**Four-way pallet shuttle cart for dense storage racks**

**Who needs it**
- Rack installers sell deep-lane storage to warehouses. They need a cart that runs without a driver, along the storage lanes and along the cross aisle, and carries pallets between them.
- We expect to sell 200 a year. Works cost should stay under €12,000.

**The work**
- Payload: 1,500 kg.
- Speed: 1.2 m/s in both directions of travel.
- Picking up a pallet, or changing direction: 4 s at most for each.
- Lift each pallet at least 15 mm clear of its supports.
- Three hours between charges at 20 pallets an hour, each with 40 m loaded and 40 m empty. The cart charges itself at a parking place.

**The rack it must fit**
- Lane rails: inner edges 904 mm apart, gaps of 70 mm over the aisle rails.
- Pallet supports: 1,010 mm apart. Pallet undersides lie 190 mm above the lane rails.
- Aisle rails: inner edges 1,075 mm apart, tops 23 mm below the lane rails.
- Pallets: 1,100 to 1,250 mm wide, on three runners that cross the lane.

**Limits**
- Length along the lane: 1,300 mm.
- Mass: 360 kg.
- Dry indoor warehouse, 0 to 40 °C.

**Safety and rescue**
- Emergency stop on the cart to ISO 13850.
- Full-speed stop with a full load within 0.5 m.
- A raised load stays where it is when power fails.
- A dead cart can be towed out from either end.

**Open**
- Processes and suppliers are the designer's choice.

# The design

## What the rack and the load ask

With a cart of about 300 kg, 1,800 kg rolls: 17.7 kN. Each of four deck supports carries 14.7 / 4 = 3.7 kN, and each of four aisle wheels 4.4 kN. The deck must pass under pallets 190 mm above the lane rail, so everything has to lie flat. The aisle rails are 23 mm lower, so one wheel set must move up and down under full load.

## Two wheel sets, one lift

| Choice | Taken | Alternative | Why it loses |
|---|---|---|---|
| Raising the deck | Four cams | Four hydraulic cylinders | 3.7 kN at 160 bar needs only a 17 mm bore, but also a pump, valves and synchronised corners. Leakage lets a load sink |
| Moving the aisle wheels | Cranks on the cam shafts | A second lift motor | Adds a motor, drive and reducer, and the two can get out of step |
| Travel | One motor, a gearbox with two outputs | A motor for each direction | Adds a motor, drive and brake. Here the idle wheels simply turn in the air |
| Lane wheels | Eight, in pairs 127 mm apart | Four | A 118 mm wheel sinks 11.5 mm into a 70 mm gap. In a pair, its partner holds the cart up |

The cost aim settles the second and third rows.

## One turn of the cam shafts, three states

Two cam shafts run along the lane, 620 mm apart. Each has a deck cam and a 24 mm crank at both ends.

- 0°: deck down, aisle wheels up. The cart runs empty under pallets.
- 110°: deck up by 40 mm, aisle wheels still up. It carries a pallet along the lane.
- 237°: deck up, aisle wheels down by 37 mm. It runs in the aisle.

An arch in each carrier's crank window lets the crank turn without moving the carrier while the deck rises. Lowered wheels stand at the crank's dead centre, so the load puts no torque on the motor there. The price is that the deck is always up in the aisle.

In the lane the flanges pass 10 mm above the aisle rails. In the aisle the lane wheels hang 18 mm above theirs.

## What each drive needs and has

| Motion | Needs | Has |
|---|---|---|
| Aisle travel | 24 N m to roll; 24 + 1,800 × 0.5 × 0.066 = 83 N m at 0.5 m/s² | 4.8 × 17 × 0.92 = 75 N m continuous, 200 at the limit |
| Lane travel | About 75 N m at 0.5 m/s² on the smaller wheels | 4.8 × 15 × 0.92 = 66 N m continuous, 176 at the limit |
| Deck | 14.7 kN × 26 mm per radian = 383 N m, and bush friction, still to be worked out | 3.2 × 275 × 0.85 = 748 N m |
| Wheel change | 4 × 7.0 kN × 23.3 mm = 650 N m | 748 N m, 900 at the limit |

The wheel change sizes the lift. The wheels meet their rails 19 mm down, where the crank's lever is 23.3 mm. Each aisle tread lies about 130 mm outside its crank, so the carrier cocks on its post. The bushes, 77 mm apart, then bear about 8.7 kN each. At a friction of 0.15 this raises the push per crank from 4.4 to 7.0 kN.

A 1 kW servo drives a 100:1 planetary reducer. Two 12B chains and two 16:41 gear pairs bring the ratio to 275:1. The reducer sees 3.2 × 100 = 320 N m and is rated for 330. Each chain pulls 650 / 2 / 2.56 / 0.0458 = 2.8 kN and breaks at 28.9.

## Keeping the deck square

Each deck strip is 120 × 15.88 mm S355 on two posts 700 mm apart. If the middle runner puts half the strip's load at mid-span, bending is 3.7 kN × 700 / 4 = 650 N m. That gives about 130 MPa and 3 mm of sag.

A cam pushes its follower sideways at up to 33°, and 56 mm from the post's axis. This twists the post head with 3.7 × tan 33° × 56 = 135 N m. A key between head and strip takes it, so the screws' friction need not.

## Wheels that stay on their rails

Aisle wheels have an inner flange. Lane wheels are plain, and four guide rollers, 898 mm over their outsides, run between the rail edges.

A lane wheel whose partner is over a gap carries 4.4 kN. The overhang makes 4.4 × 38 / 21 = 8 kN at the outer bearing, which is therefore a roller bearing. In an aisle wheel a 6207 sits inside the rim and bears 4.4 × 108 / 86 = 5.5 kN, for some 9,500 loaded hours at 176 rpm.

Chains drive every wheel. The aisle shaft reaches each moving carrier through a telescopic double universal joint, which works at 11° when the wheels are down.

## Pieces for 200 carts a year

This volume does not pay for press tools or casting patterns. Plate is laser-cut, and blocks are milled from stock.

| Pieces | Material | Process and what it asks |
|---|---|---|
| Frame walls, floor, brackets | S235, 4.76 to 9.53 mm | Laser, weld; precise holes drilled in jigs |
| Feet under the lift corners | S355, 15.88 mm | Laser, weld; held in one plane by a fixture |
| Fairings, end rails, end plates | S235, 3.04 mm | Laser, bend; one bend radius |
| Corner blocks, wheel blocks, gear cases, pedestals | Aluminium 6061-T6 | Milled and bored; light for their bulk |
| Axles, shafts, sprockets, hubs | C45, 42CrMo4 | Turned; bearing seats ground |
| Deck cams, grooved blocks, gears | 16MnCr5 | Milled or hobbed, case hardened |
| Tyres | TPU | Moulded on steel rims; 1,600 lane tyres a year pay for a mould |

Motors, gearbox, reducer, joints, chains, bearings, cam followers, battery and controls are bought.

A welded frame is never exact. Pedestals are shimmed to their shafts, and loose hexagon shafts between gear cases and lift corners accept 1.5 mm of offset.

## Power, leads and stopping

A 51.2 V, 30 Ah iron phosphate battery holds 1,536 Wh. Rolling takes 364 N loaded and 61 N empty, so 40 m of each, with lifting and starts, takes about 21 kJ a pallet, or 8 Wh at 70% efficiency. Sixty pallets and 80 W of controls take about 740 Wh in three hours.

Leads to each carrier hang in a free loop behind it. Many of the others run on a tray over the lift chains and along two bars under the cover.

A stop button first calls the drives' quick stop. After 1 s it cuts the brakes' supply, and they close. There are four buttons in series, as a single one at the rear end would be out of reach from the front and from the aisle. At each end one sits in a yellow tray behind a window in the end plate, with the key switch beside the rear one. On each side one sits on a yellow plate in the fairing's notch, and ends 1.5 mm behind the fairing's face.

## Putting it together and keeping it running

1. Weld, drill and coat the frame.
2. Push in the lane cartridges from outside.
3. Lower in the lift motor, travel drive and lift units, and close their chains.
4. Slide the carriers in from the ends and drop in their posts.
5. Fit electrics, battery, skin and deck.
6. Push the side stop buttons in through the fairings' notches. Any earlier, they would stand 1.6 mm in the way of a fairing as it comes down.

For service, a lane axle draws out with its bearings and sprockets through the side wall. The rim has threads for a puller.

## Check against the brief

- **No driver:** to be tested; sensors, code reader and controller are drawn, but the control software isn't in the model yet.
- **Payload 1,500 kg:** to be tested; the sums above hold for a centred load. At a bush friction of 0.20 the wheel change asks about 750 N m, just over the continuous rating, for under a second.
- **1.2 m/s:** met; at the motor's 3,000 rpm 1.24 in the lane, 1.22 in the aisle.
- **4 s:** met for lifting, 1.7 s, and for a loaded change, 1.9 s. An empty one, which also raises the deck, takes 3.6 s. That leaves 0.4 s for starting and stopping; these ramps must be worked out, and a faster lift motor chosen if they need more.
- **15 mm clear:** to be tested; 22 mm at the posts, 19 at the middle runner, less the squash of the tyres and the droop of the pallet's ends, which are to be worked out.
- **Three hours:** to be tested; about half the battery by estimate.
- **Self-charging:** to be tested; the cart has two contacts under the floor, and needs a station to suit.
- **Rack fit:** met in width and height; about 982 mm wide between supports 1,010 apart, with the lowered deck 18 mm under the pallets. The deck strips, 828 mm over their outsides, lie under every pallet width. The aisle wheels, 55 mm wide with 4 mm of play to each side, pass the 70 mm gaps. Crossings in the lane are to be tested, as a 50 mm guide roller could catch on a gap's edge; the cart would then need guide rollers in pairs, like its lane wheels.
- **Length:** met; 1,166 mm of 1,300, over the antennas.
- **Mass:** to be weighed; estimated at 300 kg.
- **0 to 40 °C:** to be tested.
- **ISO 13850 stop:** to be tested; a button can be reached from either end and, for people in the aisle, from both sides.
- **0.5 m stop:** to be tested; about 0.4 m by calculation, if the pallet's friction on the painted deck exceeds 0.19. If power fails, the 5 N m holding brake alone takes about 0.8 m: a miss, so travel needs a stronger brake, made for such stops.
- **Load held without power:** met; in a wheel change 17.7 kN × 23.3 mm / 275 puts 1.5 N m on a 5 N m brake.
- **Towing:** not shown for every place; in the lane 24 V on a socket at either end opens the travel brake, and each carrier has a thread for a rod. In the aisle the cart rolls sideways, where a rod at its ends is no use, so each side wall has a thread and a socket too. Both are reached through the fairing's notch. A cart that dies midway in a wheel change is caught by its flanges and guide rollers, so the lift needs a brake release and a hand drive. Neither is in the model yet, nor is a way to plug in 24 V deep in a lane.
- **€12,000:** not costed; parts and labour must be priced before release. The single travel motor, the shared lift and the lack of press tools serve it.

design.py (build123d, millimetres) builds the pieces and their assembly, and ends with product, the parts list, where each made piece names the folder of its shop programs. Part 1 of 6:

FILE: design.py
"""Four-way pallet shuttle. X runs along the end plates (aisle travel), Y along the deck strips (lane travel)."""
import math
from collections import defaultdict, namedtuple
from functools import cache

from build123d import *

# ---------------------------------------------------------------- stock
THIN_SHEET = 1.52
SHEET = 3.04
THIN_PLATE = 4.76
PLATE = 7.94
WALL_T = 9.53
THICK_PLATE = 15.88
CAM_T = 19.05
FLOOR_T = THIN_PLATE  # a diameter of thread for M4
BEND_R, THIN_BEND_R = 3.2, 1.6
SHAFT_BAR = 28.575
LEAD = 0.5  # lead-in chamfer of bores and shaft ends

# ---------------------------------------------------------------- frame
WALL_OUT = 446
WALL_END = 521
SKIRT_Z = 6
WALL_SLOPE_Y, WALL_END_Z = 488, 148
WALL_IN = WALL_OUT - WALL_T
FLOOR_Z = 14  # top of the floor
FLOOR_UNDER = FLOOR_Z - FLOOR_T
FAIRING_TOP, COVER_TOP = 168, 166
WALL_TOP, CROSS_TOP = FAIRING_TOP - SHEET, COVER_TOP - SHEET
BULKHEAD_Y, PARTITION_Y, END_WALL_Y = 398, -35, 504  # inner faces
PARTITION_BACK = PARTITION_Y - PLATE
PORTAL_X = 426  # opening for the carrier
PORTAL_Z = 152
PORTAL_MID_X = 244
PORTAL_IDLER_X, PORTAL_IDLER_Z = 104, 144  # the idlers pass under it as a carrier goes in
PORTAL_NOTCH_X, PORTAL_NOTCH_Z = 18, 154
PORTAL_MID_Z = 141
FOOT_X, FOOT_Y = 270, 304  # thick plates, let into the floor under the corner blocks
FOOT_TOP = FLOOR_Z + WALL_T
FOOT_UNDER = FOOT_TOP - THICK_PLATE
POST_BRACKET_X, POST_BRACKET_ZS = 381, (SKIRT_Z, 151)  # a carrier keeps 3 from the welded frame at both ends of its stroke
GROMMET_HOLE, CARRIER_HOLE, LEAD_HOLE, LOOM_Z = 30, 20, 14, 138
BULKHEAD_GROMMETS, PARTITION_GROMMETS = (-241, 241), (-160, 100, 145)
BULKHEAD_WINDOW = (64, 38, 161, 141)  # the lift motor is drawn off through it
GRILLE, GRILLE_SCREWS, GRILLE_SLOT, GRILLE_SLOTS = (121, 111), (109, 80), (80, 4), 9  # keeps hands out of each window
SHACKLE_HOLE, SHACKLE_X, SHACKLE_Z = 18, 195, 144  # four lifting points in the bulkheads, under the cover
TIE_HOLE, TIE_Z, BULKHEAD_TIES = 8, 152, (-112, 0, 112)  # for cable ties
LOOM_BAR_X, LOOM_BAR_H, LOOM_NOTCH, LOOM_BAR_PLAY, LOOM_BAR_TIES = 252, 22, 6, 0.4, 7

# ---------------------------------------------------------------- shafts, keys, chains
SHAFT = 25
HUB_BORE = 25.03
SEAT_FIT = 0.01
JOURNAL = SHAFT + SEAT_FIT  # ground to k5, in rolling bearings
Key = namedtuple("Key", "width height length depth")  # DIN 6885; depth is the shaft's keyway
WHEEL_KEY = Key(8, 7, 10, 4)
DRIVE_KEY = Key(8, 7, 40, 4)
CAM_KEY = Key(8, 7, 45, 4)
HUB_KEY = Key(10, 8, 22, 5)
JOINT_KEY = Key(8, 7, 28, 4)
REDUCER_KEY = Key(10, 8, 50, 5)
DECK_KEY = Key(8, 7, 70, 4)
KEY_TOP_PLAY = 0.3
CLIP_GROOVE = 23.9  # DIN 471 25 x 1.2
CLIP_SLOT = 1.3
CLIP_T = 1.2
CLIP_EDGE = 3
STACK_PLAY = 0.4  # between a row of turned pieces and its circlip
BORE_CLIP_GROOVE, BORE_CLIP_SLOT, BORE_CLIP_T = 55, 2.15, 2  # DIN 472 52 x 2
WHEEL_CLIP_GROOVE, WHEEL_CLIP_SLOT, WHEEL_CLIP_T = 75, 2.65, 2.5  # DIN 472 72 x 2.5
Bearing = namedtuple("Bearing", "bore outer width ring")
B6205, B6207, B6008 = Bearing(25, 52, 15, 33.6), Bearing(35, 72, 17, 47), Bearing(40, 68, 15, 49)
NUP205 = Bearing(25, 52, 15, 34.7)  # rollers, where the lift or one wheel of a tandem puts up to 9 kN on a bearing
NUP206 = Bearing(30, 62, 16, 41.2)  # behind each crank: 15 kN at full load, of the 36 that it bears
B2205, B61805 = Bearing(25, 52, 18, 32.4), Bearing(25, 37, 7, 30)  # self-aligning, in the pedestals; thin, in the idlers
RING_GAP, RACE, RACE_PLAY = 0.6, 3, 0.1
BEARING_LIP, HOUSING_FIT = 46, 0.02  # housings are bored to N7; with both rings tight, all bearings have C3 clearance
SLIDING_FIT = 0.02  # of a ring that stands still and must find its own place along its seat
SPACER_D, SPACER_L = 32, 6
Seal = namedtuple("Seal", "shaft outer wide")
PINION_SEAL, AXLE_SEAL = Seal(SPACER_D, 42, 4), Seal(40, 47, 4)
CAM_SEAL, CRANK_SEAL = Seal(SPACER_D, NUP205.outer - HOUSING_FIT, 5), Seal(40, NUP206.outer - HOUSING_FIT, 5)
Follower = namedtuple("Follower", "d wide rim stud pitch length plain collar race key")  # a roller on a stud
KR32, KRV35 = Follower(32, 14, 0.6, 12, 1.5, 25, 12, 24, 16, 6), Follower(35, 18, 0.8, 16, 1.5, 32.5, 15.5, 27, 20, 8)
Chain = namedtuple("Chain", "pitch roller inside wide high waist")
TRAVEL_CHAIN = Chain(12.7, 8.51, 7.75, 17, 11.8, 9)  # ISO 606 08B-1
LIFT_CHAIN = Chain(19.05, 12.07, 11.68, 22.7, 16.1, 12.5)
Teeth = namedtuple("Teeth", "chain count tip wide taper seat")
LANE_TEETH = Teeth(TRAVEL_CHAIN, 14, 62, 7.2, 1.3, 4.35)
AISLE_TEETH = IDLER_TEETH = LANE_TEETH._replace(count=13, tip=58)
REDUCER_TEETH = Teeth(LIFT_CHAIN, 14, 93, 11.1, 2, 6.15)
LIFT_TEETH = Teeth(LIFT_CHAIN, 15, 99, 11.1, 2, 6.15)
FLANK_ANGLE = 32
SPROCKET_HUB = 38
SPROCKET_L = 22  # leaves 5 between two chains; a connecting link may take 3.9
NOSE_D = 33.5
NOSE_L = 0.5
CHAIN_EASE = 0.2  # where the centres set a chain, they are this much under tight
PUCK_D = 36  # tensioner on the long lift chain's slack run
PUCK_CORE = 28
PUCK_HEAD = 34
PUCK_NECK_L = 57.3
PUCK_L = 62.1
PUCK_THROW = 6
PUCK_PLAY = 0.3
PUCK_STEP = 2 * PUCK_THROW  # when its throw is used up, the eccentric moves on to a spare thread
IDLER_HUB, IDLER_L, IDLER_LIP, IDLER_SEAT = 38.5, 13, 34, 6.5  # the travel chains reverse, so their tensioners are sprockets
IDLER_FOOT, IDLER_FOOT_L, IDLER_NECK = 34, 8, 28.5  # their eccentrics

# ---------------------------------------------------------------- bearing cartridge: z = 0 is the wall's inner face, +z outward
CARTRIDGE_D = 63  # larger than a sprocket, so that cartridge and axle draw out together
CARTRIDGE_FLANGE = 90
CARTRIDGE_FLANGE_T = 8
CARTRIDGE_PCD = 78
CARTRIDGE_HOLE = CARTRIDGE_D + 0.3
INNER_BEARING = WALL_T / 2 - SPACER_L / 2 - B6205.width
OUTER_BEARING = INNER_BEARING + B6205.width + SPACER_L
BEARINGS_END = OUTER_BEARING + B6205.width
CARTRIDGE_RIM = AXLE_SEAL.wide + 0.5
CARTRIDGE_IN, CARTRIDGE_OUT = INNER_BEARING - CARTRIDGE_RIM, BEARINGS_END + CARTRIDGE_RIM
ROWS = (INNER_BEARING - SPROCKET_L, INNER_BEARING - 2 * SPROCKET_L)  # the two sprocket places; the chains' clips face the wall
AXLE_HEAD_D, AXLE_HEAD_T = 32, 3
AXLE_WASHER_T, AXLE_SHORT = 5, 0.5  # an axle ends short of its washers, so that their screws clamp what it carries

# ---------------------------------------------------------------- lane wheels
HALF_WIDTH, LANE_Z, LANE_INNER_Y = 488, 72, 225
TANDEM = 10 * TRAVEL_CHAIN.pitch - CHAIN_EASE
LANE_YS = (-LANE_INNER_Y - TANDEM, -LANE_INNER_Y, LANE_INNER_Y, LANE_INNER_Y + TANDEM)
# Each tensioner's screw, and the way to its idler's middle.
LANE_PUCKS = [((-151, 101), (-1, 0)), ((144, 98), (1, 0))]
TANDEM_PUCKS = [((end * 272, 118), (0, 1)) for end in (-1, 1)]
LANE_D = 118
LANE_RIM_D = 102
LANE_W = 38
LANE_RECESS_D = 50
LANE_RECESS_DEEP = 12.5
LANE_HOLE_PCD = 68
LANE_BACK_D = 93
LANE_FACE = HALF_WIDTH - WALL_IN
LANE_SEAT = LANE_FACE - LANE_RECESS_DEEP
WASHER_D, WASHER_T, WASHER_PCD = 34, 6, 17
LANE_HUB, LANE_HUB_FIT, LANE_STEP_D = 28, 0.03, 34  # the rim is pressed on, against the axle's collar
# Four rollers behind the tandems run along the edges of the lane rails, and keep walls and skin off the rack.
GUIDE_ROLLER = Follower(50, 12, 0.6, 10, 1.5, 14, 0, 20, 14, 5)
GUIDE_Y, GUIDE_Z, GUIDE_PROUD, GUIDE_ROOM = 272, 18, 3, 3
GUIDE_X = WALL_OUT + GUIDE_PROUD - GUIDE_ROLLER.d / 2
GUIDE_BLOCK, GUIDE_SCREWS, GUIDE_SCREW_Z = (22, 40), 26, 27.5

# ---------------------------------------------------------------- aisle wheels and carriers
AISLE_X = 333
AISLE_D = 132
AISLE_RIM_D = 121
AISLE_FLANGE_D = 150
AISLE_FLANGE_T = 6
AISLE_BLEND = 4
FLANGE_CORE_D, FLANGE_CORE_T = 144, 4  # the steel in the flange
AISLE_W = 55
HALF_LENGTH = 582
AISLE_Z = AISLE_FLANGE_D / 2
DISH_D = 102
DISH_FLOOR_D = 95
DISH_DEEP = 14
AISLE_WEB = 10
AISLE_PCD = 78
CAP_D = 60
CAP_PROUD = 3
AISLE_BACK_D = 108
HUB_FLANGE_D = 92
HUB_FLANGE_T = 8
BELL_D, BELL_END, BELL_PILOT, BELL_PILOT_L = 100, 33, 54, 6  # the housing that takes the main bearing into the wheel
BELL_BORE, BELL_LIP, BELL_PCD = 44, 64, 86
WHEEL_BEARING = 11
AXLE_SLEEVE_D = 42
AISLE_HEAD_D, AISLE_HEAD_T = 40, 4
CARRIER_Y = 516  # back of the carrier plate, where the wheel blocks begin
CARRIER_FRONT = CARRIER_Y + PLATE
CARRIER_X = 412
CARRIER_Z0 = 42
CARRIER_Z1 = 140
CARRIER_AXLE_HOLE = BELL_PILOT + 0.3
WEB_FACE = HALF_LENGTH - DISH_DEEP - CARRIER_Y
BLOCK_X0 = 248
BLOCK_X1 = 422
BLOCK_STEP_X = 372
BLOCK_DEEP = 80
BLOCK_Z1 = 148
SLEEVE_Z0 = 56
INPUT_CARTRIDGE = PLATE + WALL_T + CARTRIDGE_FLANGE_T  # it lies the other way round, with its flange on the plate's front
INPUT_HEAD, AISLE_ROWS_END = INPUT_CARTRIDGE - INNER_BEARING, INPUT_CARTRIDGE - BEARINGS_END - 2 * SPACER_L
AISLE_ROWS = (AISLE_ROWS_END - SPROCKET_L, AISLE_ROWS_END - 2 * SPROCKET_L)  # the chains' clips face away from the plate
AISLE_ROW, AISLE_TEETH_AT = {-1: 1, 1: 0}, 9  # the row of each side's chain; the inner one passes behind the operators
SLOT_Y0 = 12
SLOT_Y1 = SPACER_L - AISLE_ROWS[1]
CARRIER_POST = (400, 459)  # near the crank, so that the bushes' friction cocks the carrier little
BLOCK_SCREWS = [(272, 62), (272, 122), (394, 72), (394, 122)]
POST_D, BUSH_OD, BUSH_L = 24.96, 28, 25  # f7 post in composite bushes 25 x 28 x 25
CARRIER_BUSH_L = 15  # short, so that their middles lie 77 apart: 8.7 kN and 23 MPa on each at full load
POST_HOLE = 25.4  # the carrier posts float in their brackets, so that they find the bushes' spacing
CARRIER_PUCKS = [((side * 92, 114), (-side, 0)) for side in (-1, 1)]
PAN_X, PAN_L, PAN_FOOT_L, PAN_GAP = 154, 294, 178, 0.8  # a pan under each aisle chain keeps its slack off the lane rails
PAN_REACH, PAN_LEG, PAN_SCREWS, PAN_SCREW_Z = 57, 17, 90, 9
CARRIER_CABLE_X, CARRIER_CABLE_Z = 146, 124  # the leads pass over the chain, tied to a post
TIE_POST, TIE_POST_L = (127, 129), 70
KEEPER, KEEPER_TAIL = (38, 36), 14  # the fork that holds a post at its upper bracket
KEEPER_SCREWS, KEEPER_REACH = 22, 15  # close to the post, which the bushes drag upward as a loaded carrier rises
POST_NECK, POST_NECK_L, POST_HEAD_L = 19, 3.4, 3

# ---------------------------------------------------------------- travel drive
CROSS_Y, CROSS_Z, DRIVE_Z = -89, 53, 93  # lane cross shaft and aisle shaft
TRAVEL_BOX_X0 = -115
TRAVEL_BOX_X1 = 62
TRAVEL_BOX_Y0 = -153  # leaves room to draw the motor off
TRAVEL_BOX_Z0 = 21
TRAVEL_BOX_Z1 = 153
TRAVEL_MOTOR_AT, TRAVEL_MOTOR_L = (-70, 108), 205
TRAVEL_BOX_SCREWS = [(-100, 139), (48, 139), (-32, 35), (32, 35)]
LANE_RATIO, AISLE_RATIO, OUTPUT_SLEEVE = 15, 17, 39
MOTOR_FLANGE = 80  # 80 mm servo flange
MOTOR_PILOT = 70
MOTOR_PCD = 90
MOTOR_SHAFT = 19
MOTOR_SHAFT_L = 35
MOTOR_FLANGE_T = 10
# The gearbox sets the line of the three shafts. Each pedestal is then brought to its shaft: up by its shim, sideways in the floor's slots.
SHIM_T, PEDESTAL_SLIDE = SHEET, 5  # the middle one of a set of shims from 1 to 5
CROSS_START, CROSS_SHOULDER = 14, TRAVEL_BOX_X1 + 2.5  # the pedestal locates a cross shaft, and it floats in the gearbox
CROSS_BEARING_X = WALL_IN + ROWS[1] - 2 * SPACER_L - B2205.width
PEDESTAL_W = 80
PEDESTAL_T, PEDESTAL_LIP = 28, 3
PEDESTAL_CROWN = 32
PEDESTAL_SCREWS = 64
AISLE_BEARING_Y = 132  # the gearbox locates the aisle shaft, and this bearing floats
YOKE_D = 50  # DIN 808 joint, bore 25
YOKE_L = 54
YOKE_BORE_L = 32
INNER_YOKE_Y = 160
TRUNNION = 21
INPUT_YOKE = AISLE_ROWS[1] - 6  # clear of the chain's clip
OUTER_YOKE_Y = CARRIER_Y + INPUT_YOKE
INNER_JOINT_Y, OUTER_JOINT_Y = INNER_YOKE_Y + YOKE_L, OUTER_YOKE_Y - YOKE_L

# ---------------------------------------------------------------- lift: one turn of the cam shafts sets deck and carriers
CAM_X = 310
CAM_Z = 100
CAM_BASE = 21
DECK_STROKE = 40
CAM_DWELL = 3
CAM_RISE = 104
CAM_BLEND = 16
CRANK_R, CRANK_START = 24, 57  # the pin starts this far before top centre; the carriers dwell until it is as far past it
DECK_UP, WHEELS_DOWN = CAM_RISE + 2 * CAM_DWELL, CRANK_START + 180
CRANK_HIGH = CRANK_R * math.cos(math.radians(CRANK_START))
CARRIER_RISE = POST_BRACKET_ZS[1] - BLOCK_Z1  # to the upper brackets, which the frame rests on when it stands on a floor
CARRIER_DROP = CRANK_R + CRANK_HIGH
GROOVE_Z = CAM_Z + CRANK_HIGH
STUD_NUT, STUD_NUT_H = 18, 6  # ISO 4035 M12 x 1.5
ROLLER_Z = CAM_Z + CAM_BASE + KR32.d / 2
GROOVE_T = 19.05
GROOVE_W = 124
GROOVE_UNDER = 30
GROOVE_PLAY = 0.3
GROOVE_SCREWS = [(x, z) for x in (-51, 51) for z in (-15, 15)]
CORNER_X0 = 271
CORNER_X1 = 372
CORNER_Y0 = 307
CORNER_Y1 = 395
CORNER_TOP = 140
WELD_ROOM = 4  # chamfer round the block's foot, clear of the frame's fillets
CAM_BEARING_Y = CORNER_Y0 + CAM_SEAL.wide
CORNER_SCREWS = [(x, y) for x in (288, 328) for y in (319, 383)]
LOWER_BUSH_Z = 50
LIMIT_X, LIMIT_Y = 360, 381
LIMIT_L = 100
SPRING_ROOF = 132
SPRING_BORE = 17
SPRING_D = 15.5
SPRING_WIRE = 1.6
SPRING_COILS = 22
SPRING_FREE = 115
WEB_D = 74
WEB_Y0 = 382
WEB_Y1 = 415
WEB_FILLET = 1.2  # the journal bends with 115 MPa here at full load
CRANK_BEARING_Y = WEB_Y0 - SPACER_L - NUP206.width
NOOK_X, NOOK_Z, NOOK_R = 349, 60, 9.5  # the web turns in a nook of the corner block
NOOK_Y = CRANK_BEARING_Y + NUP206.width + CRANK_SEAL.wide
CAM_Y = CAM_BEARING_Y - SPACER_L - CAM_T
CAM_HUB_L = 28
CAM_HUB_Y = CAM_Y - CAM_HUB_L
COUPLING_D = 40
COUPLING_L = 50
COUPLING_Y, SHAFT_JOINT_Y = CAM_HUB_Y - COUPLING_L, CAM_HUB_Y - COUPLING_L / 2
# Each lift shaft rocks in two hexagon sockets and slides in the gear's, so it bears 1.5 mm of offset or length between case and block.
HEX_BAR, HEX_END, HEX_SOCKET, HEX_PILOT, END_FLOAT = 22.225, 22.35, 22.4, 22.6, 1.5
HEAD_X0 = 296
HEAD_X1 = 378
HEAD_TAIL_X = 334
HEAD_Y0 = 269
HEAD_Y1 = 393
HEAD_Z = 143
EAR_Y = 286
EAR_R = 14
BRIDGE_Y = 327
BRIDGE_Z = 155
POST_SOCKET, POST_FOOT_Z, POST_WELL = 14, 10, 29
MODULE = 2.5
WHEEL_TEETH = 41
PINION_TEETH = 16
GEAR_W = 30
BACKLASH = 0.1
GEAR_TILT = 14
GEAR_CENTRES = MODULE * (WHEEL_TEETH + PINION_TEETH) / 2
PINION_X, PINION_Z = CAM_X - GEAR_CENTRES * math.cos(math.radians(GEAR_TILT)), CAM_Z - GEAR_CENTRES * math.sin(math.radians(GEAR_TILT))
CASE_T = -PARTITION_Y
CASE_R = 60
CASE_TAIL = 8
CASE_ROOM = 16
GEAR_HUB_END = 34
GEAR_SOCKET, GEAR_MOUTH = 24, 27
CASE_SCREWS = [(-55, -25), (-55, 25), (46, -48), (46, 48), (121, 0)]
CASE_DOWELS = [(58, -33), (58, 33)]
DOWEL_D, DOWEL_DEEP = 6, 9
DOWEL_PLAY, DOWEL_POSITION = 0.03, 0.02  # the dowels are tight in the case, and the cover slips over them
CASE_MOUNTS, CASE_PINS = [(-42, -18), (-42, 18), (85, 51), (110, 33)], [(-50, 0), (112, 0)]  # the pins take torque and chain pull
PIN_D, PIN_L, PIN_DEEP = 8, 20, 10
PIN_OVER, PIN_SEAT = 0.01, 7.98  # m6 pins, pressed in; an undersize reamer goes through partition and case once they are screwed together
LIFT_HUB_Y = CASE_ROOM + B6205.width + 2 * SPACER_L
LIFT_HUB_D, LIFT_HUB_L, LIFT_TEETH_AT = 45, 47, 11  # turned round, the same sprocket serves the other row
LIFT_ROWS = {-1: LIFT_HUB_Y + LIFT_TEETH_AT, 1: LIFT_HUB_Y + LIFT_HUB_L - LIFT_TEETH_AT}
REDUCER_SHAFT, REDUCER_HUB_D, REDUCER_HUB_L = 32, 52, 28
SHORT_CENTRES = 128.55  # of 28 pitches; the reducer slides to keep them tight
REDUCER_AT = (SHORT_CENTRES - CHAIN_EASE - PINION_X, PINION_Z)
REDUCER_Y = 115
LIFT_PUCK, LIFT_PUCK_PLACES = ((144, 42), (1, 0)), 3  # lifts the long chain's slack run
REDUCER_D = 115
REDUCER_L = 125
REDUCER_PILOT = 80
REDUCER_PCD = 100
REDUCER_RATIO = 100
LIFT_MOTOR_L = 155
BEAM_X, BEAM_H, BEAM_SLIDE = 355, 30, 8  # the motor bracket's foot takes the lift's torque out to the side walls
MOTOR_BRACKET_W, PUCK_UPRIGHT_W, MOTOR_BRACKET_TOP = 120, 50, 140
TRAY, TRAY_SLOT, TRAY_SLOTS = (580, 72), (12, 4), (13, 3)  # roofs the lift chains and carries the leads across them
SWITCH_Y = 250  # three state switches round one cam
SWITCH_R = 56
SWITCH_ANGLES = (30, 160, 270)
SWITCH_GAP = 2
SWITCH_FOOT, SWITCH_BRACKET_X = 26, 62
SWITCH_SCREWS = [(-20, 16), (20, 16)]
M12_HOLE, M12_NUT, M12_NUT_H = 12.3, 17, 4

# ---------------------------------------------------------------- deck
DECK_X = 354
DECK_Y = 350
DECK_TOP = 185
STRIP_W = 120
STRIP_L = 1080
STRIP_CLIP = (18, 32)
STRIP_CHAMFER = 3.5
STRIP_EDGE_BREAK = 0.5  # of the lower edge
CLUSTER = 28
# The cam pushes its follower sideways, off the post's axis; a key between post head and strip keeps the head from turning.
DECK_KEY_X, DECK_KEY_Y = 326, 325
DECK_KEY_PLAY, DECK_KEY_FLOAT = 0.06, 1  # in the strip: across the key, and at each end for the posts' spacing
DECK_UNDER = DECK_TOP - THICK_PLATE
TAB_YS = (-420, -140, 140, 420)
TAB_L = 46
TAB_H = 15
TAB_CHAMFER = 2.5
TAB_SCREWS = 24
COVER_X, COVER_Y, COVER_SCREW_X = 291, 433, 262
CROSS_WALL_YS = (-BULKHEAD_Y - PLATE / 2, PARTITION_Y - PLATE / 2, BULKHEAD_Y + PLATE / 2)
COVER_SCREWS = [(x, y) for x in (-COVER_SCREW_X, COVER_SCREW_X) for y in CROSS_WALL_YS]
COVER_HOLE, COVER_HOLE_X, COVER_HOLE_YS = 4, 281, (-414, -140, 140, 414)  # a pair before each tab
SLOT_COVER_XS, SLOT_COVER_GAP = (360, 392), 3  # under each strip; its screws, and its gap round the post heads

# ---------------------------------------------------------------- fairings, guards, end rails, end plates
FAIRING_Y = 436
FAIRING_IN = 405
SHOULDER_X = 473
SHOULDER_Z = 151
BAND_Z = 99
BAND_FOOT = 67
BAND_FLARE = 5
SKIN_FOOT = 24
ARCH_TOP = (204, 378)
ARCH_SIDE = (160, 413)
LEG_KNEE = 110
LEG_ANKLE = 42
LEG_TOE = 428
BAND_TOE = 60
NOTCH_TOP = 114
NOTCH_WIDE = 131
NOTCH_FOOT = 112
NOTCH_Z = 108  # leaves 14 under the side stop button for a hand
VENT_Z = (71, 92)
SLANT_VENTS = (116, 80, 44)
SLANT_RUN = 66
UPRIGHT_VENTS = (-57, -92, -127)
VENT_W = 14
FAIRING_SCREW_YS = (-354, -196, -38, 38, 196, 354)
GUARD_CORNER, GUARD_TIP_X, GUARD_TOP = (436, 569), 413, 141
STAY_YS = (480, 545)
STAY_ZS = (26, 134)
STAY_PLAY = 0.5
STAY_HOOK = (430, 516, 531)
RAIL_Y = 568
RAIL_Z = 168
RAIL_SLOPE = 3.3
RAIL_DEEP = 122
RAIL_FRONT_X = 414
RAIL_BACK_X = 463
RAIL_SHOULDER = 33
RAIL_SHOULDER_ANGLE = 45
RAIL_LIP = 11
RAIL_LIP_ANGLE = 42
STRIP_GAP = 2
RAIL_SLOT_Y = (12, 33)
RAIL_SLOT_SLANT = 14
RAIL_VENTS = (125, 148, 171)
RAIL_VENT_W = 11
RAIL_WINDOW = (186, 248)
RAIL_TAB_X = 228
RAIL_TAB_Y = 559
RAIL_TAB_W = 50
RAIL_TAB_FOOT = 140
PALLET_SENSOR_Z = 151
PALLET_SCREWS = 25.4
Lug = namedtuple("Lug", "name x foot screw_z")
SHORT_LUG = Lug("Rail lug", 275, PORTAL_Z, 158)
LONG_LUG = Lug("Long rail lug", 121, PORTAL_MID_Z, 147.5)
LUGS, LUG_W = (SHORT_LUG, LONG_LUG), 20
PALLET_TIE = (232, 148)  # a hole for the tie of each pallet sensor's lead
PALLET_CABLE_X = 214
PALLET_CABLE_Z = 155
STANDOFF_L = 50
END_PLATE_X = 264
END_PLATE_TOP_X = 297
END_PLATE_KNEE = 105
END_PLATE_TOP = 144
END_PLATE_LIP = 15
END_PLATE_SCREWS = [(s * x, z) for s in (-1, 1) for x, z in ((166, 131), (166, 50), (238, 50))]
END_WINDOWS = [(50, 91, 110, 119), (160, 70, 221, 120)]
ANTENNA_AT = (-114, 91)
ANTENNA_D = 33
ANTENNA_H = 6
ANTENNA_STUD = 10
SMALL_HOLE = (-82, 54)  # a towing rod goes through it into the carrier plate
SENSOR_W = 60
SENSOR_H = 30
SENSOR_DEEP = 32
SENSOR_SCREWS = 40
SENSOR_EAR = 24
SIDE_SENSOR = (45, 143)
SIDE_PAD = (-30, -45, 45, 7)  # from the sensor's middle
SHELF_W, SHELF_REACH, SHELF_LEG = 64, 30, 28
SHELF_SCREWS, SHELF_SCREW_Z = 36, -34
END_SENSOR = (78, 106)
DOWN_SENSOR = (198, 58)
SENSOR_TILT = 15
SWITCH_PLATE_AT = (-200, 91)  # on each carrier, so deep that the stop button ends 2.5 behind the end plate's face
SWITCH_PLATE, SWITCH_WINDOW = (104, 70), (100, 64)
SWITCH_STANDOFF, SWITCH_PLATE_SCREWS = 10, 52
SWITCH_WALL = STANDOFF_L - SWITCH_STANDOFF - 1  # its walls keep a hand from the wheel beside it
OPERATORS_APART, CONTACT_WINDOW = 48, (34, 42)
SIDE_STOP, SIDE_STOP_PLATE, SIDE_STOP_SCREWS = (80, 137), (42, 66), 56  # on each side wall, behind the fairing's notch
SIDE_RESCUE, SIDE_TOW = (18, 143), (18, 118)  # socket and rod thread for towing in the aisle, behind the same notch
RESCUE_AT = (-120, 58)  # a socket looks down behind each end plate; 24 V on either opens a dead cart's travel brake
RESCUE_W, RESCUE_LEG, RESCUE_REACH, RESCUE_OUT, RESCUE_SCREWS = 32, 28, 33, 21, 18  # its bracket
OPERATOR_HOLE = 22.3  # IEC 60947-5-1, 22 mm operators
STOP_DEEP = 47
KEY_DEEP = 45

# ---------------------------------------------------------------- electrics
BATTERY, BATTERY_AT = (168, 275, 135), (150, -252)
BATTERY_EARS, BATTERY_FEET = 184, 140
SERVO_DRIVE, SERVO_DRIVE_AT, SERVO_DRIVE_SCREWS = (44, 160, 92), [(-212, -250), (-212, 250)], 176
PANEL, PANEL_AT = (196, 278), (146, 257)
PANEL_SCREWS = [(x, y) for x in (-88, 88) for y in (-133, 133)]
PANEL_TOP = FLOOR_Z + THIN_PLATE
CONTACTOR_AT = (-52, -108)
CONTACTOR_SCREWS = 66
FUSE_AT = (42, -112)
FUSE_SCREWS = 84
CONTROL_FUSE_AT, CONTROL_FUSE_SCREWS = (50, -80), 44
BOARD = (150, 80)
BOARD_AT = (0, -24)
BOARD_T = 1.6
BOARD_STANDOFF = 10
BOARD_SCREWS = [(x, y) for x in (-70, 0, 70) for y in (-35, 35)]
DIN_Y, DIN_L, DIN_SCREWS = 82, 184, 160
DIN_UNITS = {"Converter": (-68, 40, 100), "Safety relay": (-35, 22.5, 100), "Controller": (14, 72, 75), "Radio": (68, 30, 95)}  # x, width, height
SENSOR_PLUGS = [(x, y) for y in (-26, 26) for x in range(-60, 61, 20)][1:]  # thirteen, in two rows
BRAKE_PLUGS = [(-60, -26), (-60, -12)]
FEED_PLUGS = [(-30, 14), (-10, 14), (68, 14)]
SUPPLY_PLUG = (-66, 10)
RIBBON_PLUG = (30, 10)
STOP_PLUG, RESCUE_PLUGS = (-10, -11), [(24, -11), (42, -11), (-48, 10), (7, -11)]  # rear, front, left, right
BUTTON_PLUGS, RELAY_PLUG = [(50, 8), (-44, -11), (-27, -11), (60, -11)], (10, 10)  # the board puts the four stop buttons in series
PRECHARGE, PRECHARGE_AT, PRECHARGE_SCREWS = (70, 30, 44), (268, 167), 84
READER, READER_AT, READER_SCREWS, READER_WINDOW = (50, 50, 55), (-66, 0), 64, 36
CHARGER_AT = (118, 4)
CHARGER = (120, 60, 4.4)
CHARGER_SCREWS = 104
CHARGER_POLES = 48

# ---------------------------------------------------------------- holes and threads
PITCH = {3: 0.5, 4: 0.7, 5: 0.8, 6: 1.0, 8: 1.25, 10: 1.5, 12: 1.75}
CLEARANCE = {3: 3.4, 4: 4.8, 5: 5.5, 6: 6.6, 8: 9, 10: 11}
SUNK_HEAD = 2.24  # ISO 10642 head, in thread diameters
UP, DOWN, EAST, WEST, NORTH, SOUTH = (0, 0, 1), (0, 0, -1), (1, 0, 0), (-1, 0, 0), (0, 1, 0), (0, -1, 0)
Drilling = namedtuple("Drilling", "kind at way d depth through pitch sink", defaults=(0, 0))


def tapped(d, spots, way, depth, through=False, pitch=None):
    return [Drilling("tap", p, way, d, depth, through, pitch or PITCH[d]) for p in spots]


def drilled(d, spots, way, depth, through=True):
    return [Drilling("drill", p, way, d, depth, through) for p in spots]


def sunk(screw, spots, way, depth):
    return [Drilling("drill", p, way, CLEARANCE[screw], depth, True, 0, SUNK_HEAD * screw) for p in spots]


def reamed(d, spots, way, depth, through=True):
    return [Drilling("ream", p, way, d, depth, through, 0, d + 2 * LEAD) for p in spots]


def spotfaced(d, spots, way, depth):
    return [Drilling("flat", p, way, d, depth, False) for p in spots]


def bored(d, spots, way, depth, through=False):
    return [Drilling("bore", p, way, d, depth, through, 0, d + 2 * LEAD) for p in spots]


def housing(size, spots, way, depth=None):
    return bored(size.outer - HOUSING_FIT, spots, way, depth or size.width)


def core(hole):
    """Diameter and full depth of the drill that comes before a tap or reamer."""
    if hole.kind == "tap":
        return round(hole.d - hole.pitch + 0.001, 1), hole.depth + 3 * hole.pitch
    if hole.kind == "ream":
        return (round(hole.d - 0.2, 1) if hole.d <= 13 else round(hole.d) - 0.5), hole.depth + 1.5
    return hole.d, hole.depth


@cache
def hole_room(hole):
    r = hole.d / 2
    mouth = [(hole.sink / 2, 0), (r, hole.sink / 2 - r)] if hole.sink else [(r, 0)]
    if hole.through or hole.kind in ("flat", "bore"):
        end = [(r, hole.depth), (0, hole.depth)]
    else:
        d, deep = core(hole)
        end = [(r, hole.depth), *([(d / 2, hole.depth), (d / 2, deep)] if deep > hole.depth else []), (0, deep + 0.3 * d)]
    with BuildPart() as room:
        revolve(half_section([(0, 0), *mouth, *end]), Axis.Z)
    return room.part


def drill(holes):
    """Hole feature: takes a table of holes out of the piece that is being built."""
    add([Location(Plane(h.at, z_dir=h.way)) * hole_room(h._replace(at=None, way=None)) for h in holes], mode=Mode.SUBTRACT)


def circle_of(count, diameter, z, start=0):
    return [(diameter / 2 * math.cos(a), diameter / 2 * math.sin(a), z)
            for a in (math.radians(start + k * 360 / count) for k in range(count))]


def at_z(spots, z):
    return [(x, y, z) for x, y in spots]


def pair(apart):
    return [(-apart / 2, 0), (apart / 2, 0)]


def mirrored(points):
    """A closed outline from its right half."""
    return [*points, *((-x, y) for x, y in reversed(points))]


def half_section(points):
    return Face(Wire.make_polygon([(r, 0, z) for r, z in points]))


def stepped(outside, inside=None, chamfer_by=LEAD):
    """Half section of a turned piece. Steps are z, d, z, d, ..., z; outer corners are chamfered, except beside grooves."""
    def run(steps):
        return [(steps[k] / 2, steps[k + side]) for k in range(1, len(steps), 2) for side in (-1, 1)]

    corners = run(outside) + (run(inside)[::-1] if inside else [(0, outside[-1]), (0, outside[0])])
    points = []
    for before, here, after in zip(corners[-1:] + corners, corners, corners[1:] + corners[:1]):
        back, on = Vector(before) - Vector(here), Vector(after) - Vector(here)
        if here[0] and on.cross(back).Z > 0 and min(back.length, on.length) > 3.2 * chamfer_by:
            points += [tuple(Vector(here) + leg.normalized() * chamfer_by)[:2] for leg in (back, on)]
        else:
            points.append(here)
    return points


def clip_groove(z):
    """Steps of a circlip groove that begins at z, in a 25 mm shaft."""
    return z, CLIP_GROOVE, z + CLIP_SLOT, JOURNAL


Keyseat = namedtuple("Keyseat", "key shaft z overrun", defaults=(0,))  # on the +X side, centred at z; overrun opens it toward +Z


def keyseats(seats):
    """Keyway feature of a shaft along Z."""
    for key, shaft, z, overrun in seats:
        floor = Plane((shaft / 2 - key.depth, 0, z + overrun / 2), x_dir=UP, z_dir=EAST)
        with BuildSketch(floor, mode=Mode.PRIVATE) as slot:
            SlotOverall(key.length + overrun, key.width)
        extrude(slot.sketch, key.depth + 1, dir=EAST, mode=Mode.SUBTRACT)


def keyway_top(key, bore):
    return round(bore) / 2 - key.depth + key.height + KEY_TOP_PLAY


def keyway(key, bore, length=400):
    """Keyway feature of a hub along Z, on the +X side."""
    Box(keyway_top(key, bore), key.width, length, align=(Align.MIN, Align.CENTER, Align.CENTER), mode=Mode.SUBTRACT)


# ---------------------------------------------------------------- sheet metal
Bend = namedtuple("Bend", "start end angle radius")  # the flap lies left of start to end; a positive angle folds it up


def k_factor(radius, thick):
    return 0.38 if radius <= thick else 0.43


def allowance(angle, radius=BEND_R, thick=SHEET):
    return math.radians(abs(angle)) * (radius + k_factor(radius, thick) * thick)


def deduction(angle, radius=BEND_R, thick=SHEET):
    """What the blank is shorter than the two outside legs."""
    return 2 * (radius + thick) * math.tan(math.radians(abs(angle)) / 2) - allowance(angle, radius, thick)


def folded(blank, bends, thick):
    """Sketched-bend feature: the blank lies on z = 0, and each bend turns its flap with all that hangs on it."""
    zones, turns = [], []
    for start, end, angle, radius in bends:
        wide = allowance(angle, radius, thick)
        line = Plane(Vector(start), x_dir=Vector(end) - Vector(start), z_dir=UP)
        zones.append(line * Face(Wire.make_polygon([(x, y) for x,
                                                    y in ((0, -wide / 2), (math.dist(start, end), -wide / 2),
                                                          (math.dist(start, end), wide / 2), (0, wide / 2))])))
        hinge = Axis(line.from_local_coords((0, -wide / 2, radius + thick if angle > 0 else -radius)), line.x_dir)
        turns.append((line, wide, hinge, angle))
    panels = list(blank.cut(*zones).faces())
    strips = [list(blank.intersect(zone).faces()) for zone in zones]

    def beyond(k):
        found = [p for p in panels if any(p.distance_to(s) < 1e-4 for s in strips[k]) and turns[k][0].to_local_coords(p.center()).Y > 0]
        for later in range(k + 1, len(bends)):
            if any(p.distance_to(s) < 1e-4 for p in found for s in strips[later]):
                found += strips[later] + beyond(later)
        return found

    solids = {face: Solid.extrude(face, (0, 0, thick)) for face in panels}
    for k in reversed(range(len(bends))):
        line, wide, hinge, angle = turns[k]
        for face in set(beyond(k)):
            solids[face] = solids[face].translate(line.y_dir * -wide).rotate(hinge, angle)
        for strip in strips[k]:
            along = [line.to_local_coords(Vector(v)).X for v in strip.vertices()]
            root_corners = ((min(along), 0), (max(along), 0), (max(along), thick), (min(along), thick))
            root = line * Face(Wire.make_polygon([(x, -wide / 2, z) for x, z in root_corners]))
            solids[strip] = Solid.revolve(root, abs(angle), hinge if angle > 0 else hinge.reverse())
    first, *rest = solids.values()
    return first.fuse(*rest, tol=1e-4).clean()


def window(x0, y0, x1, y1, radius=3):
    with Locations(((x0 + x1) / 2, (y0 + y1) / 2)):
        RectangleRounded(abs(x1 - x0), abs(y1 - y0), radius, mode=Mode.SUBTRACT)


def cut_circles(d, spots):
    with Locations(*spots):
        Circle(d / 2, mode=Mode.SUBTRACT)


def outline(points, mode=Mode.ADD):
    area = sum(a[0] * b[1] - b[0] * a[1] for a, b in zip(points, points[1:] + points[:1]))
    Polygon(*(points if area > 0 else points[::-1]), align=None, mode=mode)


def in_case(side, spot):
    """A point of the lift gearbox on that side, as x and z of the cart."""
    tilt = math.radians(GEAR_TILT)
    u, v = spot
    return side * (CAM_X - u * math.cos(tilt) - v * math.sin(tilt)), CAM_Z - u * math.sin(tilt) + v * math.cos(tilt)


def pitch_r(teeth):
    return teeth.chain.pitch / 2 / math.sin(math.pi / teeth.count)


def chain_pins(span, sprockets, phases, puck):
    """The pins of a chain round sprockets at the origin and at span, pressed in at puck by a third sprocket or else by a roller.
    Phases: a tooth gap of each."""
    links = sprockets[0].chain
    wheels = [(Vector(at), pitch_r(teeth), phase, teeth.count) for at, teeth, phase in zip(((0, 0), span), sprockets, phases)][::-1]
    if puck:
        back = ((-pitch_r(sprockets[2]), phases[2] + 180, sprockets[2].count) if len(sprockets) > 2 else
                (-(PUCK_D + links.high) / 2 - PUCK_PLAY, 0, 0))
        wheels.insert(1 if Vector(span).cross(Vector(puck)).Z > 0 else 2, (Vector(puck), *back))
    leaving = [math.degrees(math.atan2((b - a).Y, (b - a).X) - math.asin((rb - ra) / (b - a).length)) - 90
               for (a, ra, *_), (b, rb, *_) in zip(wheels, wheels[1:] + wheels[:1])]
    wraps, bends = [], {}
    for (centre, r, phase, count), start, end in zip(wheels, leaving[-1:] + leaving, leaving):
        way = math.copysign(1, r)
        wrap = way * (end - start) % 360
        if count:
            tooth = 360 / count
            first = (way * (phase - start) + tooth / 2) % tooth - tooth / 2
            wraps.append([centre + Vector(r, 0).rotate(Axis.Z, start + way * a) for k in range(count)
                          if (a := first + k * tooth) < wrap + tooth / 2])
        else:
            bends[len(wraps) - 1] = [centre + Vector(r, 0).rotate(Axis.Z, start - wrap * k / 12) for k in range(13)]
    pins = []
    for k, (wrap, after) in enumerate(zip(wraps, wraps[1:] + wraps[:1])):
        run = Wire.make_polygon([wrap[-1], *bends.get(k, ()), after[0]], close=False)
        count = round(run.length / links.pitch)
        pins += [*wrap, *(run @ (n / count) for n in range(1, count))]
    return pins


def misfit(layout):
    """How far the worst link of a chain is off its pitch."""
    pins = chain_pins(*layout)
    return max(abs((a - b).length - layout[1][0].chain.pitch) for a, b in zip(pins, pins[1:] + pins[:1]))


def with_spares(pucks, places=2, way=-1):
    """The threads of each tensioner: the one in use, and those that a worn chain needs."""
    return [(x, z + way * k * PUCK_STEP) for (x, z), _ in pucks for k in range(places)]


def puck_from(sprocket, screw_spot, toward):
    return tuple(at + PUCK_THROW * way - origin for at, way, origin in zip(screw_spot, toward, sprocket))


Loop = namedtuple("Loop", "start end teeth screw toward")  # a travel chain from sprocket to sprocket, and its tensioner
TRAVEL_LOOPS = {"Front lane chain": Loop((CROSS_Y, CROSS_Z), (LANE_YS[1], LANE_Z), LANE_TEETH, *LANE_PUCKS[0]),
                "Rear lane chain": Loop((CROSS_Y, CROSS_Z), (LANE_YS[2], LANE_Z), LANE_TEETH, *LANE_PUCKS[1]),
                "Tandem chain": Loop((LANE_YS[2], LANE_Z), (LANE_YS[3], LANE_Z), LANE_TEETH, *TANDEM_PUCKS[1]),
                "Aisle chain": Loop((0, DRIVE_Z), (AISLE_X, AISLE_Z), AISLE_TEETH, *CARRIER_PUCKS[1])}


@cache
def travel_layout(name):
    """Both sprockets stand with a tooth gap on top, and the idler is turned to suit the chain."""
    start, end, teeth, screw_spot, toward = TRAVEL_LOOPS[name]
    span, puck = (end[0] - start[0], end[1] - start[1]), puck_from(start, screw_spot, toward)
    return min(((span, (teeth, teeth, IDLER_TEETH), (90, 90, phase), puck) for phase in range(math.ceil(360 / IDLER_TEETH.count))),
               key=misfit)


SENSOR_EAR_SCREWS = [(SENSOR_W / 2 + SENSOR_EAR / 2, z) for z in (-8, 8)]
SHELF_SPOTS = [(x, SHELF_SCREW_Z) for x, _ in pair(SHELF_SCREWS)]
GUIDE_SPOTS = [(y + u, GUIDE_SCREW_Z, WALL_T) for y, _ in pair(2 * GUIDE_Y) for u, _ in pair(GUIDE_SCREWS)]


# ================================================================ frame: plates are drawn flat, seen from outside
def side_wall_holes(hand):
    """hand is -1 for the near wall, on which the sketch's x runs against the cart's y, and 1 for the far one."""
    return [*tapped(6, [(y + u, LANE_Z + v, WALL_T) for y in LANE_YS for u, v, _ in circle_of(4, CARTRIDGE_PCD, 0, 45)], DOWN, WALL_T, True),
            *tapped(8, [(hand * y, z, WALL_T) for y, z in with_spares(LANE_PUCKS + TANDEM_PUCKS)], DOWN, WALL_T, True),
            *sunk(6, GUIDE_SPOTS, DOWN, WALL_T),
            *tapped(5, [(u - SIDE_SENSOR[0], v + SIDE_SENSOR[1], WALL_T) for u, v in SHELF_SPOTS], DOWN, WALL_T, True),
            *tapped(4, [(SIDE_STOP[0] + u, SIDE_STOP[1], WALL_T) for u, _ in pair(SIDE_STOP_SCREWS)], DOWN, WALL_T, True),
            *tapped(6, [(*SIDE_TOW, WALL_T)], DOWN, WALL_T, True),
            *tapped(4, [(y, WALL_TOP, WALL_T / 2) for y in FAIRING_SCREW_YS], SOUTH, 9)]


SIDE_CABLE_HOLE = (-SIDE_SENSOR[0] - SENSOR_W / 2 - 24, SIDE_SENSOR[1])

def side_wall_blank():
    with BuildSketch() as blank:
        outline(mirrored([(WALL_END, SKIRT_Z), (WALL_END, WALL_END_Z), (WALL_SLOPE_Y, WALL_TOP)]))
        for y, _ in pair(2 * GUIDE_Y):  # for the guide rollers
            window(y - GUIDE_ROLLER.d / 2, 0, y + GUIDE_ROLLER.d / 2, GUIDE_Z + 0.5, 2)
        cut_circles(CARTRIDGE_HOLE, [(y, LANE_Z) for y in LANE_YS])
        cut_circles(LEAD_HOLE, [SIDE_CABLE_HOLE])
        cut_circles(M12_HOLE, [SIDE_RESCUE])
        with Locations(SIDE_STOP):  # its contacts lie along the wall
            RectangleRounded(*CONTACT_WINDOW[::-1], 3, mode=Mode.SUBTRACT)
    return blank.sketch


def side_wall(hand):
    with BuildPart() as wall:
        extrude(side_wall_blank(), WALL_T)
        drill(side_wall_holes(hand))
    return wall.part


def make_near_side_wall():
    return side_wall(-1)


def make_far_side_wall():
    return side_wall(1)


def rail_under(y):
    """Height of the end rail's underside at y from the cart's middle."""
    return RAIL_Z - SHEET + (RAIL_Y - y) * math.tan(math.radians(RAIL_SLOPE))


END_WALL_TOP = round(rail_under(END_WALL_Y + PLATE), 2)
LUG_SPOTS = [(x, lug.screw_z, PLATE) for lug in LUGS for x, _ in pair(2 * lug.x)]
END_WALL_HOLES = drilled(CLEARANCE[5], LUG_SPOTS + [(x, PALLET_TIE[1], PLATE) for x, _ in pair(2 * PALLET_TIE[0])], DOWN, PLATE)


def end_wall_blank():
    shelf = POST_BRACKET_ZS[0] + WALL_T
    with BuildSketch() as blank:
        outline(mirrored([(PORTAL_NOTCH_X, PORTAL_NOTCH_Z), (PORTAL_NOTCH_X, PORTAL_IDLER_Z), (PORTAL_IDLER_X, PORTAL_IDLER_Z),
                          (PORTAL_IDLER_X, PORTAL_MID_Z), (PORTAL_MID_X - 9, PORTAL_MID_Z), (PORTAL_MID_X, PORTAL_Z),
                          (PORTAL_X, PORTAL_Z), (PORTAL_X, shelf),
                          (POST_BRACKET_X, shelf), (POST_BRACKET_X, SKIRT_Z), (WALL_IN, SKIRT_Z), (WALL_IN, END_WALL_TOP - 8),
                          (PORTAL_X, END_WALL_TOP)]))
        cut_circles(LEAD_HOLE, about((0, PALLET_CABLE_Z), pair(2 * PALLET_CABLE_X)))
    return blank.sketch


def make_end_wall():
    with BuildPart() as wall:
        extrude(end_wall_blank(), PLATE)
        drill(END_WALL_HOLES)
    return wall.part


CROSS_WALL_HOLES = tapped(4, [(side * x, CROSS_TOP, PLATE / 2) for side in (-1, 1) for x in (COVER_SCREW_X, *SLOT_COVER_XS)], SOUTH, 9)
PARTITION_PIN_HOLES = reamed(PIN_SEAT, [(*in_case(side, p), PLATE) for side in (-1, 1) for p in CASE_PINS], DOWN, PLATE)


def top_notches(width):
    """For the cam shafts, and for the loom bars."""
    for x, _ in pair(2 * CAM_X):
        with Locations((x, CAM_Z + CROSS_TOP / 2)):
            SlotCenterToCenter(CROSS_TOP, width, rotation=90, mode=Mode.SUBTRACT)
    with Locations(*about((0, CROSS_TOP), pair(2 * LOOM_BAR_X))):
        Rectangle(THIN_PLATE + LOOM_BAR_PLAY, 2 * LOOM_NOTCH, mode=Mode.SUBTRACT)


GRILLE_ATS = [(side * sum(BULKHEAD_WINDOW[::2]) / 2, sum(BULKHEAD_WINDOW[1::2]) / 2) for side in (-1, 1)]
GRILLE_SPOTS = [(x, z) for x, _ in pair(GRILLE_SCREWS[0]) for z, _ in pair(GRILLE_SCREWS[1])]
BULKHEAD_HOLES = [*CROSS_WALL_HOLES, *tapped(4, [(x + u, z + v, PLATE) for x, z in GRILLE_ATS for u, v in GRILLE_SPOTS], DOWN, PLATE, True)]


def grille_blank():
    with BuildSketch() as blank:
        RectangleRounded(*GRILLE, 3)
        with GridLocations(0, 2.5 * GRILLE_SLOT[1], 1, GRILLE_SLOTS):
            SlotOverall(*GRILLE_SLOT, mode=Mode.SUBTRACT)
        cut_circles(CLEARANCE[4], GRILLE_SPOTS)
    return blank.sketch


def make_grille():
    with BuildPart() as grille:
        extrude(grille_blank(), THIN_SHEET)
    return grille.part


def bulkhead_blank():
    x0, z0, x1, z1 = BULKHEAD_WINDOW
    with BuildSketch() as blank:
        outline(mirrored([(WALL_IN, SKIRT_Z), (WALL_IN, CROSS_TOP)]))
        top_notches(WEB_D + 4)
        with Locations((0, DRIVE_Z - CARRIER_DROP / 2)):
            SlotCenterToCenter(CARRIER_DROP, YOKE_D + 12, rotation=90, mode=Mode.SUBTRACT)
        cut_circles(GROMMET_HOLE, [(x, LOOM_Z) for x in BULKHEAD_GROMMETS])
        cut_circles(SHACKLE_HOLE, about((0, SHACKLE_Z), pair(2 * SHACKLE_X)))
        cut_circles(TIE_HOLE, [(x, TIE_Z) for x in BULKHEAD_TIES])
        for side in (-1, 1):
            window(side * x0, z0, side * x1, z1, 10)
    return blank.sketch


def make_bulkhead():
    with BuildPart() as wall:
        extrude(bulkhead_blank(), PLATE)
        drill(BULKHEAD_HOLES)
    return wall.part


def partition_blank():
    with BuildSketch() as blank:
        outline(mirrored([(374, FLOOR_Z), (374, 104), (WALL_IN, 104), (WALL_IN, CROSS_TOP)]))
        top_notches(HEX_BAR + 12)
        cut_circles(OUTPUT_SLEEVE + 3, [(0, DRIVE_Z)])
        cut_circles(CLEARANCE[8], TRAVEL_BOX_SCREWS + [in_case(side, p) for side in (-1, 1) for p in CASE_MOUNTS])
        cut_circles(GROMMET_HOLE, [(x, LOOM_Z) for x in PARTITION_GROMMETS])
    return blank.sketch


def make_partition():
    with BuildPart() as wall:
        extrude(partition_blank(), PLATE)
        drill(CROSS_WALL_HOLES + PARTITION_PIN_HOLES)
    return wall.part


def about(centre, spots):
    return [(centre[0] + x, centre[1] + y) for x, y in spots]


CROSS_PEDESTAL_X, AISLE_PEDESTAL_Y = CROSS_BEARING_X + B2205.width + PEDESTAL_LIP - PEDESTAL_T / 2, AISLE_BEARING_Y + B2205.width / 2
CROSS_PEDESTAL_SPOTS = [(x, CROSS_Y + v) for x, _ in pair(2 * CROSS_PEDESTAL_X) for v, _ in pair(PEDESTAL_SCREWS)]
AISLE_PEDESTAL_SPOTS = about((0, AISLE_PEDESTAL_Y), pair(PEDESTAL_SCREWS))
CORNERS = [(side, end) for side in (-1, 1) for end in (-1, 1)]
SERVO_DRIVE_SPOTS = [(x, y + v) for x, y in SERVO_DRIVE_AT for v, _ in pair(SERVO_DRIVE_SCREWS)]
SWITCH_FLOOR_SPOTS = [(CAM_X + x, SWITCH_Y - SHEET - y) for x, y in SWITCH_SCREWS]
BATTERY_SPOTS = about(BATTERY_AT, [(x, y) for x, _ in pair(BATTERY_EARS) for y, _ in pair(BATTERY_FEET)])
BEAM_Y = REDUCER_Y - THICK_PLATE / 2
MOTOR_BRACKET_SPOTS = [(x, BEAM_Y) for x in (BEAM_H / 2 - BEAM_X, REDUCER_AT[0], LIFT_PUCK[0][0], BEAM_X - BEAM_H / 2)]
PRECHARGE_SPOTS = about(PRECHARGE_AT, [(0, y) for y, _ in pair(PRECHARGE_SCREWS)])
READER_SPOTS = about(READER_AT, pair(READER_SCREWS))
FLOOR_THREADS = [*SERVO_DRIVE_SPOTS, *BATTERY_SPOTS, *SWITCH_FLOOR_SPOTS, *about(CHARGER_AT, pair(CHARGER_SCREWS)),
                 *about(PANEL_AT, PANEL_SCREWS), *PRECHARGE_SPOTS, *READER_SPOTS]
FLOOR_HOLES = tapped(4, at_z(FLOOR_THREADS, FLOOR_T), DOWN, FLOOR_T, True)


GUIDE_REACH = GUIDE_ROLLER.d / 2 + GUIDE_ROOM
GUIDE_FLAT = GUIDE_REACH * math.tan(math.radians(22.5))
GUIDE_NOTCH = [(GUIDE_REACH, -GUIDE_REACH), (-GUIDE_FLAT, -GUIDE_REACH), (-GUIDE_REACH, -GUIDE_FLAT), (-GUIDE_REACH, GUIDE_FLAT),
               (GUIDE_REACH, 2 * GUIDE_REACH + GUIDE_FLAT)]  # four sides of an octagon, too close round the roller for a finger


def floor_blank():
    with BuildSketch() as blank:
        Rectangle(2 * WALL_IN, 2 * FOOT_Y)
        Rectangle(2 * FOOT_X, 2 * BULKHEAD_Y)
        for side, end in CORNERS:
            outline([(side * (GUIDE_X + x), end * (GUIDE_Y + y)) for x, y in GUIDE_NOTCH], Mode.SUBTRACT)
        for spots, turn in ((CROSS_PEDESTAL_SPOTS, 90), (AISLE_PEDESTAL_SPOTS, 0)):
            with Locations(*spots):
                SlotCenterToCenter(PEDESTAL_SLIDE, CLEARANCE[8], rotation=turn, mode=Mode.SUBTRACT)
        with Locations(*MOTOR_BRACKET_SPOTS):
            SlotCenterToCenter(BEAM_SLIDE, CLEARANCE[8], mode=Mode.SUBTRACT)
        cut_circles(READER_WINDOW, [READER_AT])
        cut_circles(18, about(CHARGER_AT, pair(CHARGER_POLES)))
    return blank.sketch


def make_floor():
    with BuildPart() as floor:
        extrude(floor_blank(), FLOOR_T)
        drill(FLOOR_HOLES)
    return floor.part


FOOT_MIDDLE = (FOOT_Y + BULKHEAD_Y) / 2
FOOT_HOLES = sunk(8, at_z(about((0, -FOOT_MIDDLE), CORNER_SCREWS), 0), UP, THICK_PLATE)


def foot_blank():
    with BuildSketch() as blank:
        with Locations(((FOOT_X + WALL_IN) / 2, 0)):
            Rectangle(WALL_IN - FOOT_X, BULKHEAD_Y - FOOT_Y)
        cut_circles(POST_WELL, [(DECK_X, 0)])
    return blank.sketch


def make_foot():
    with BuildPart() as foot:
        extrude(foot_blank(), THICK_PLATE)
        drill(FOOT_HOLES)
    return foot.part


def loom_bar_blank():
    """x is the cart's y. Its ears lie in notches of bulkhead and partition, shut in by the cover."""
    middle, half, top = (PARTITION_BACK - BULKHEAD_Y) / 2, (BULKHEAD_Y + PARTITION_BACK - LOOM_BAR_PLAY) / 2, CROSS_TOP
    with BuildSketch() as blank:
        outline(about((middle, top), mirrored([(half - 12, -LOOM_BAR_H), (half - 4, -LOOM_NOTCH - 4), (half, -LOOM_NOTCH - 4),
                                               (half, -LOOM_NOTCH), (half + PLATE, -LOOM_NOTCH), (half + PLATE, 0)])))
        with Locations((middle, top - LOOM_BAR_H / 2)):
            with GridLocations(2 * half / LOOM_BAR_TIES, 0, LOOM_BAR_TIES, 1):
                Circle(TIE_HOLE / 2, mode=Mode.SUBTRACT)
    return blank.sketch


def make_loom_bar():
    with BuildPart() as bar:
        extrude(loom_bar_blank(), THIN_PLATE)
    return bar.part


KEEPER_SPOTS = about((0, KEEPER_REACH), pair(KEEPER_SCREWS))
POST_BRACKET_HOLES = [*drilled(POST_HOLE, [(*CARRIER_POST, WALL_T)], DOWN, WALL_T),
                      *tapped(5, at_z(about(CARRIER_POST, KEEPER_SPOTS), WALL_T), DOWN, WALL_T, True)]


def post_bracket_blank():
    with BuildSketch() as blank:
        outline([(POST_BRACKET_X, BULKHEAD_Y + PLATE), (WALL_IN, BULKHEAD_Y + PLATE), (WALL_IN, END_WALL_Y), (POST_BRACKET_X, END_WALL_Y)])
    return blank.sketch


def make_post_bracket():
    with BuildPart() as bracket:
        extrude(post_bracket_blank(), WALL_T)
        drill(POST_BRACKET_HOLES)
    return bracket.part


SWITCH_SPOTS = [(SWITCH_R * math.cos(math.radians(a)), CAM_Z + SWITCH_R * math.sin(math.radians(a))) for a in SWITCH_ANGLES]
SWITCH_FOLD = FLOOR_Z + SHEET + BEND_R - allowance(90) / 2
SWITCH_BRACKET_BENDS = [Bend((31, SWITCH_FOLD), (-31, SWITCH_FOLD), 90, BEND_R)]


def switch_bracket_blank():
    with BuildSketch() as blank:
        heel = SWITCH_FOLD - allowance(90) / 2 + BEND_R
        outline(mirrored([(30, heel - SWITCH_FOOT), (30, SWITCH_FOLD + 10), (SWITCH_BRACKET_X, CAM_Z), (SWITCH_BRACKET_X, CAM_Z + 42)]))
        cut_circles(M12_HOLE, SWITCH_SPOTS)
        cut_circles(CLEARANCE[4], [(x, heel - y) for x, y in SWITCH_SCREWS])
        with Locations((0, CAM_Z + 30)):
            SlotCenterToCenter(60, COUPLING_D + 10, rotation=90, mode=Mode.SUBTRACT)
    return blank.sketch


def make_switch_bracket():
    with BuildPart() as bracket:
        add(folded(switch_bracket_blank(), SWITCH_BRACKET_BENDS, SHEET))
    return bracket.part


GUIDE_BLOCK_HOLES = [*tapped(GUIDE_ROLLER.stud, [(0, 0, 0)], UP, THICK_PLATE, True),
                     *tapped(6, [(WALL_IN - GUIDE_X, y, GUIDE_SCREW_Z - GUIDE_Z) for y, _ in pair(GUIDE_SCREWS)], WEST, 13)]
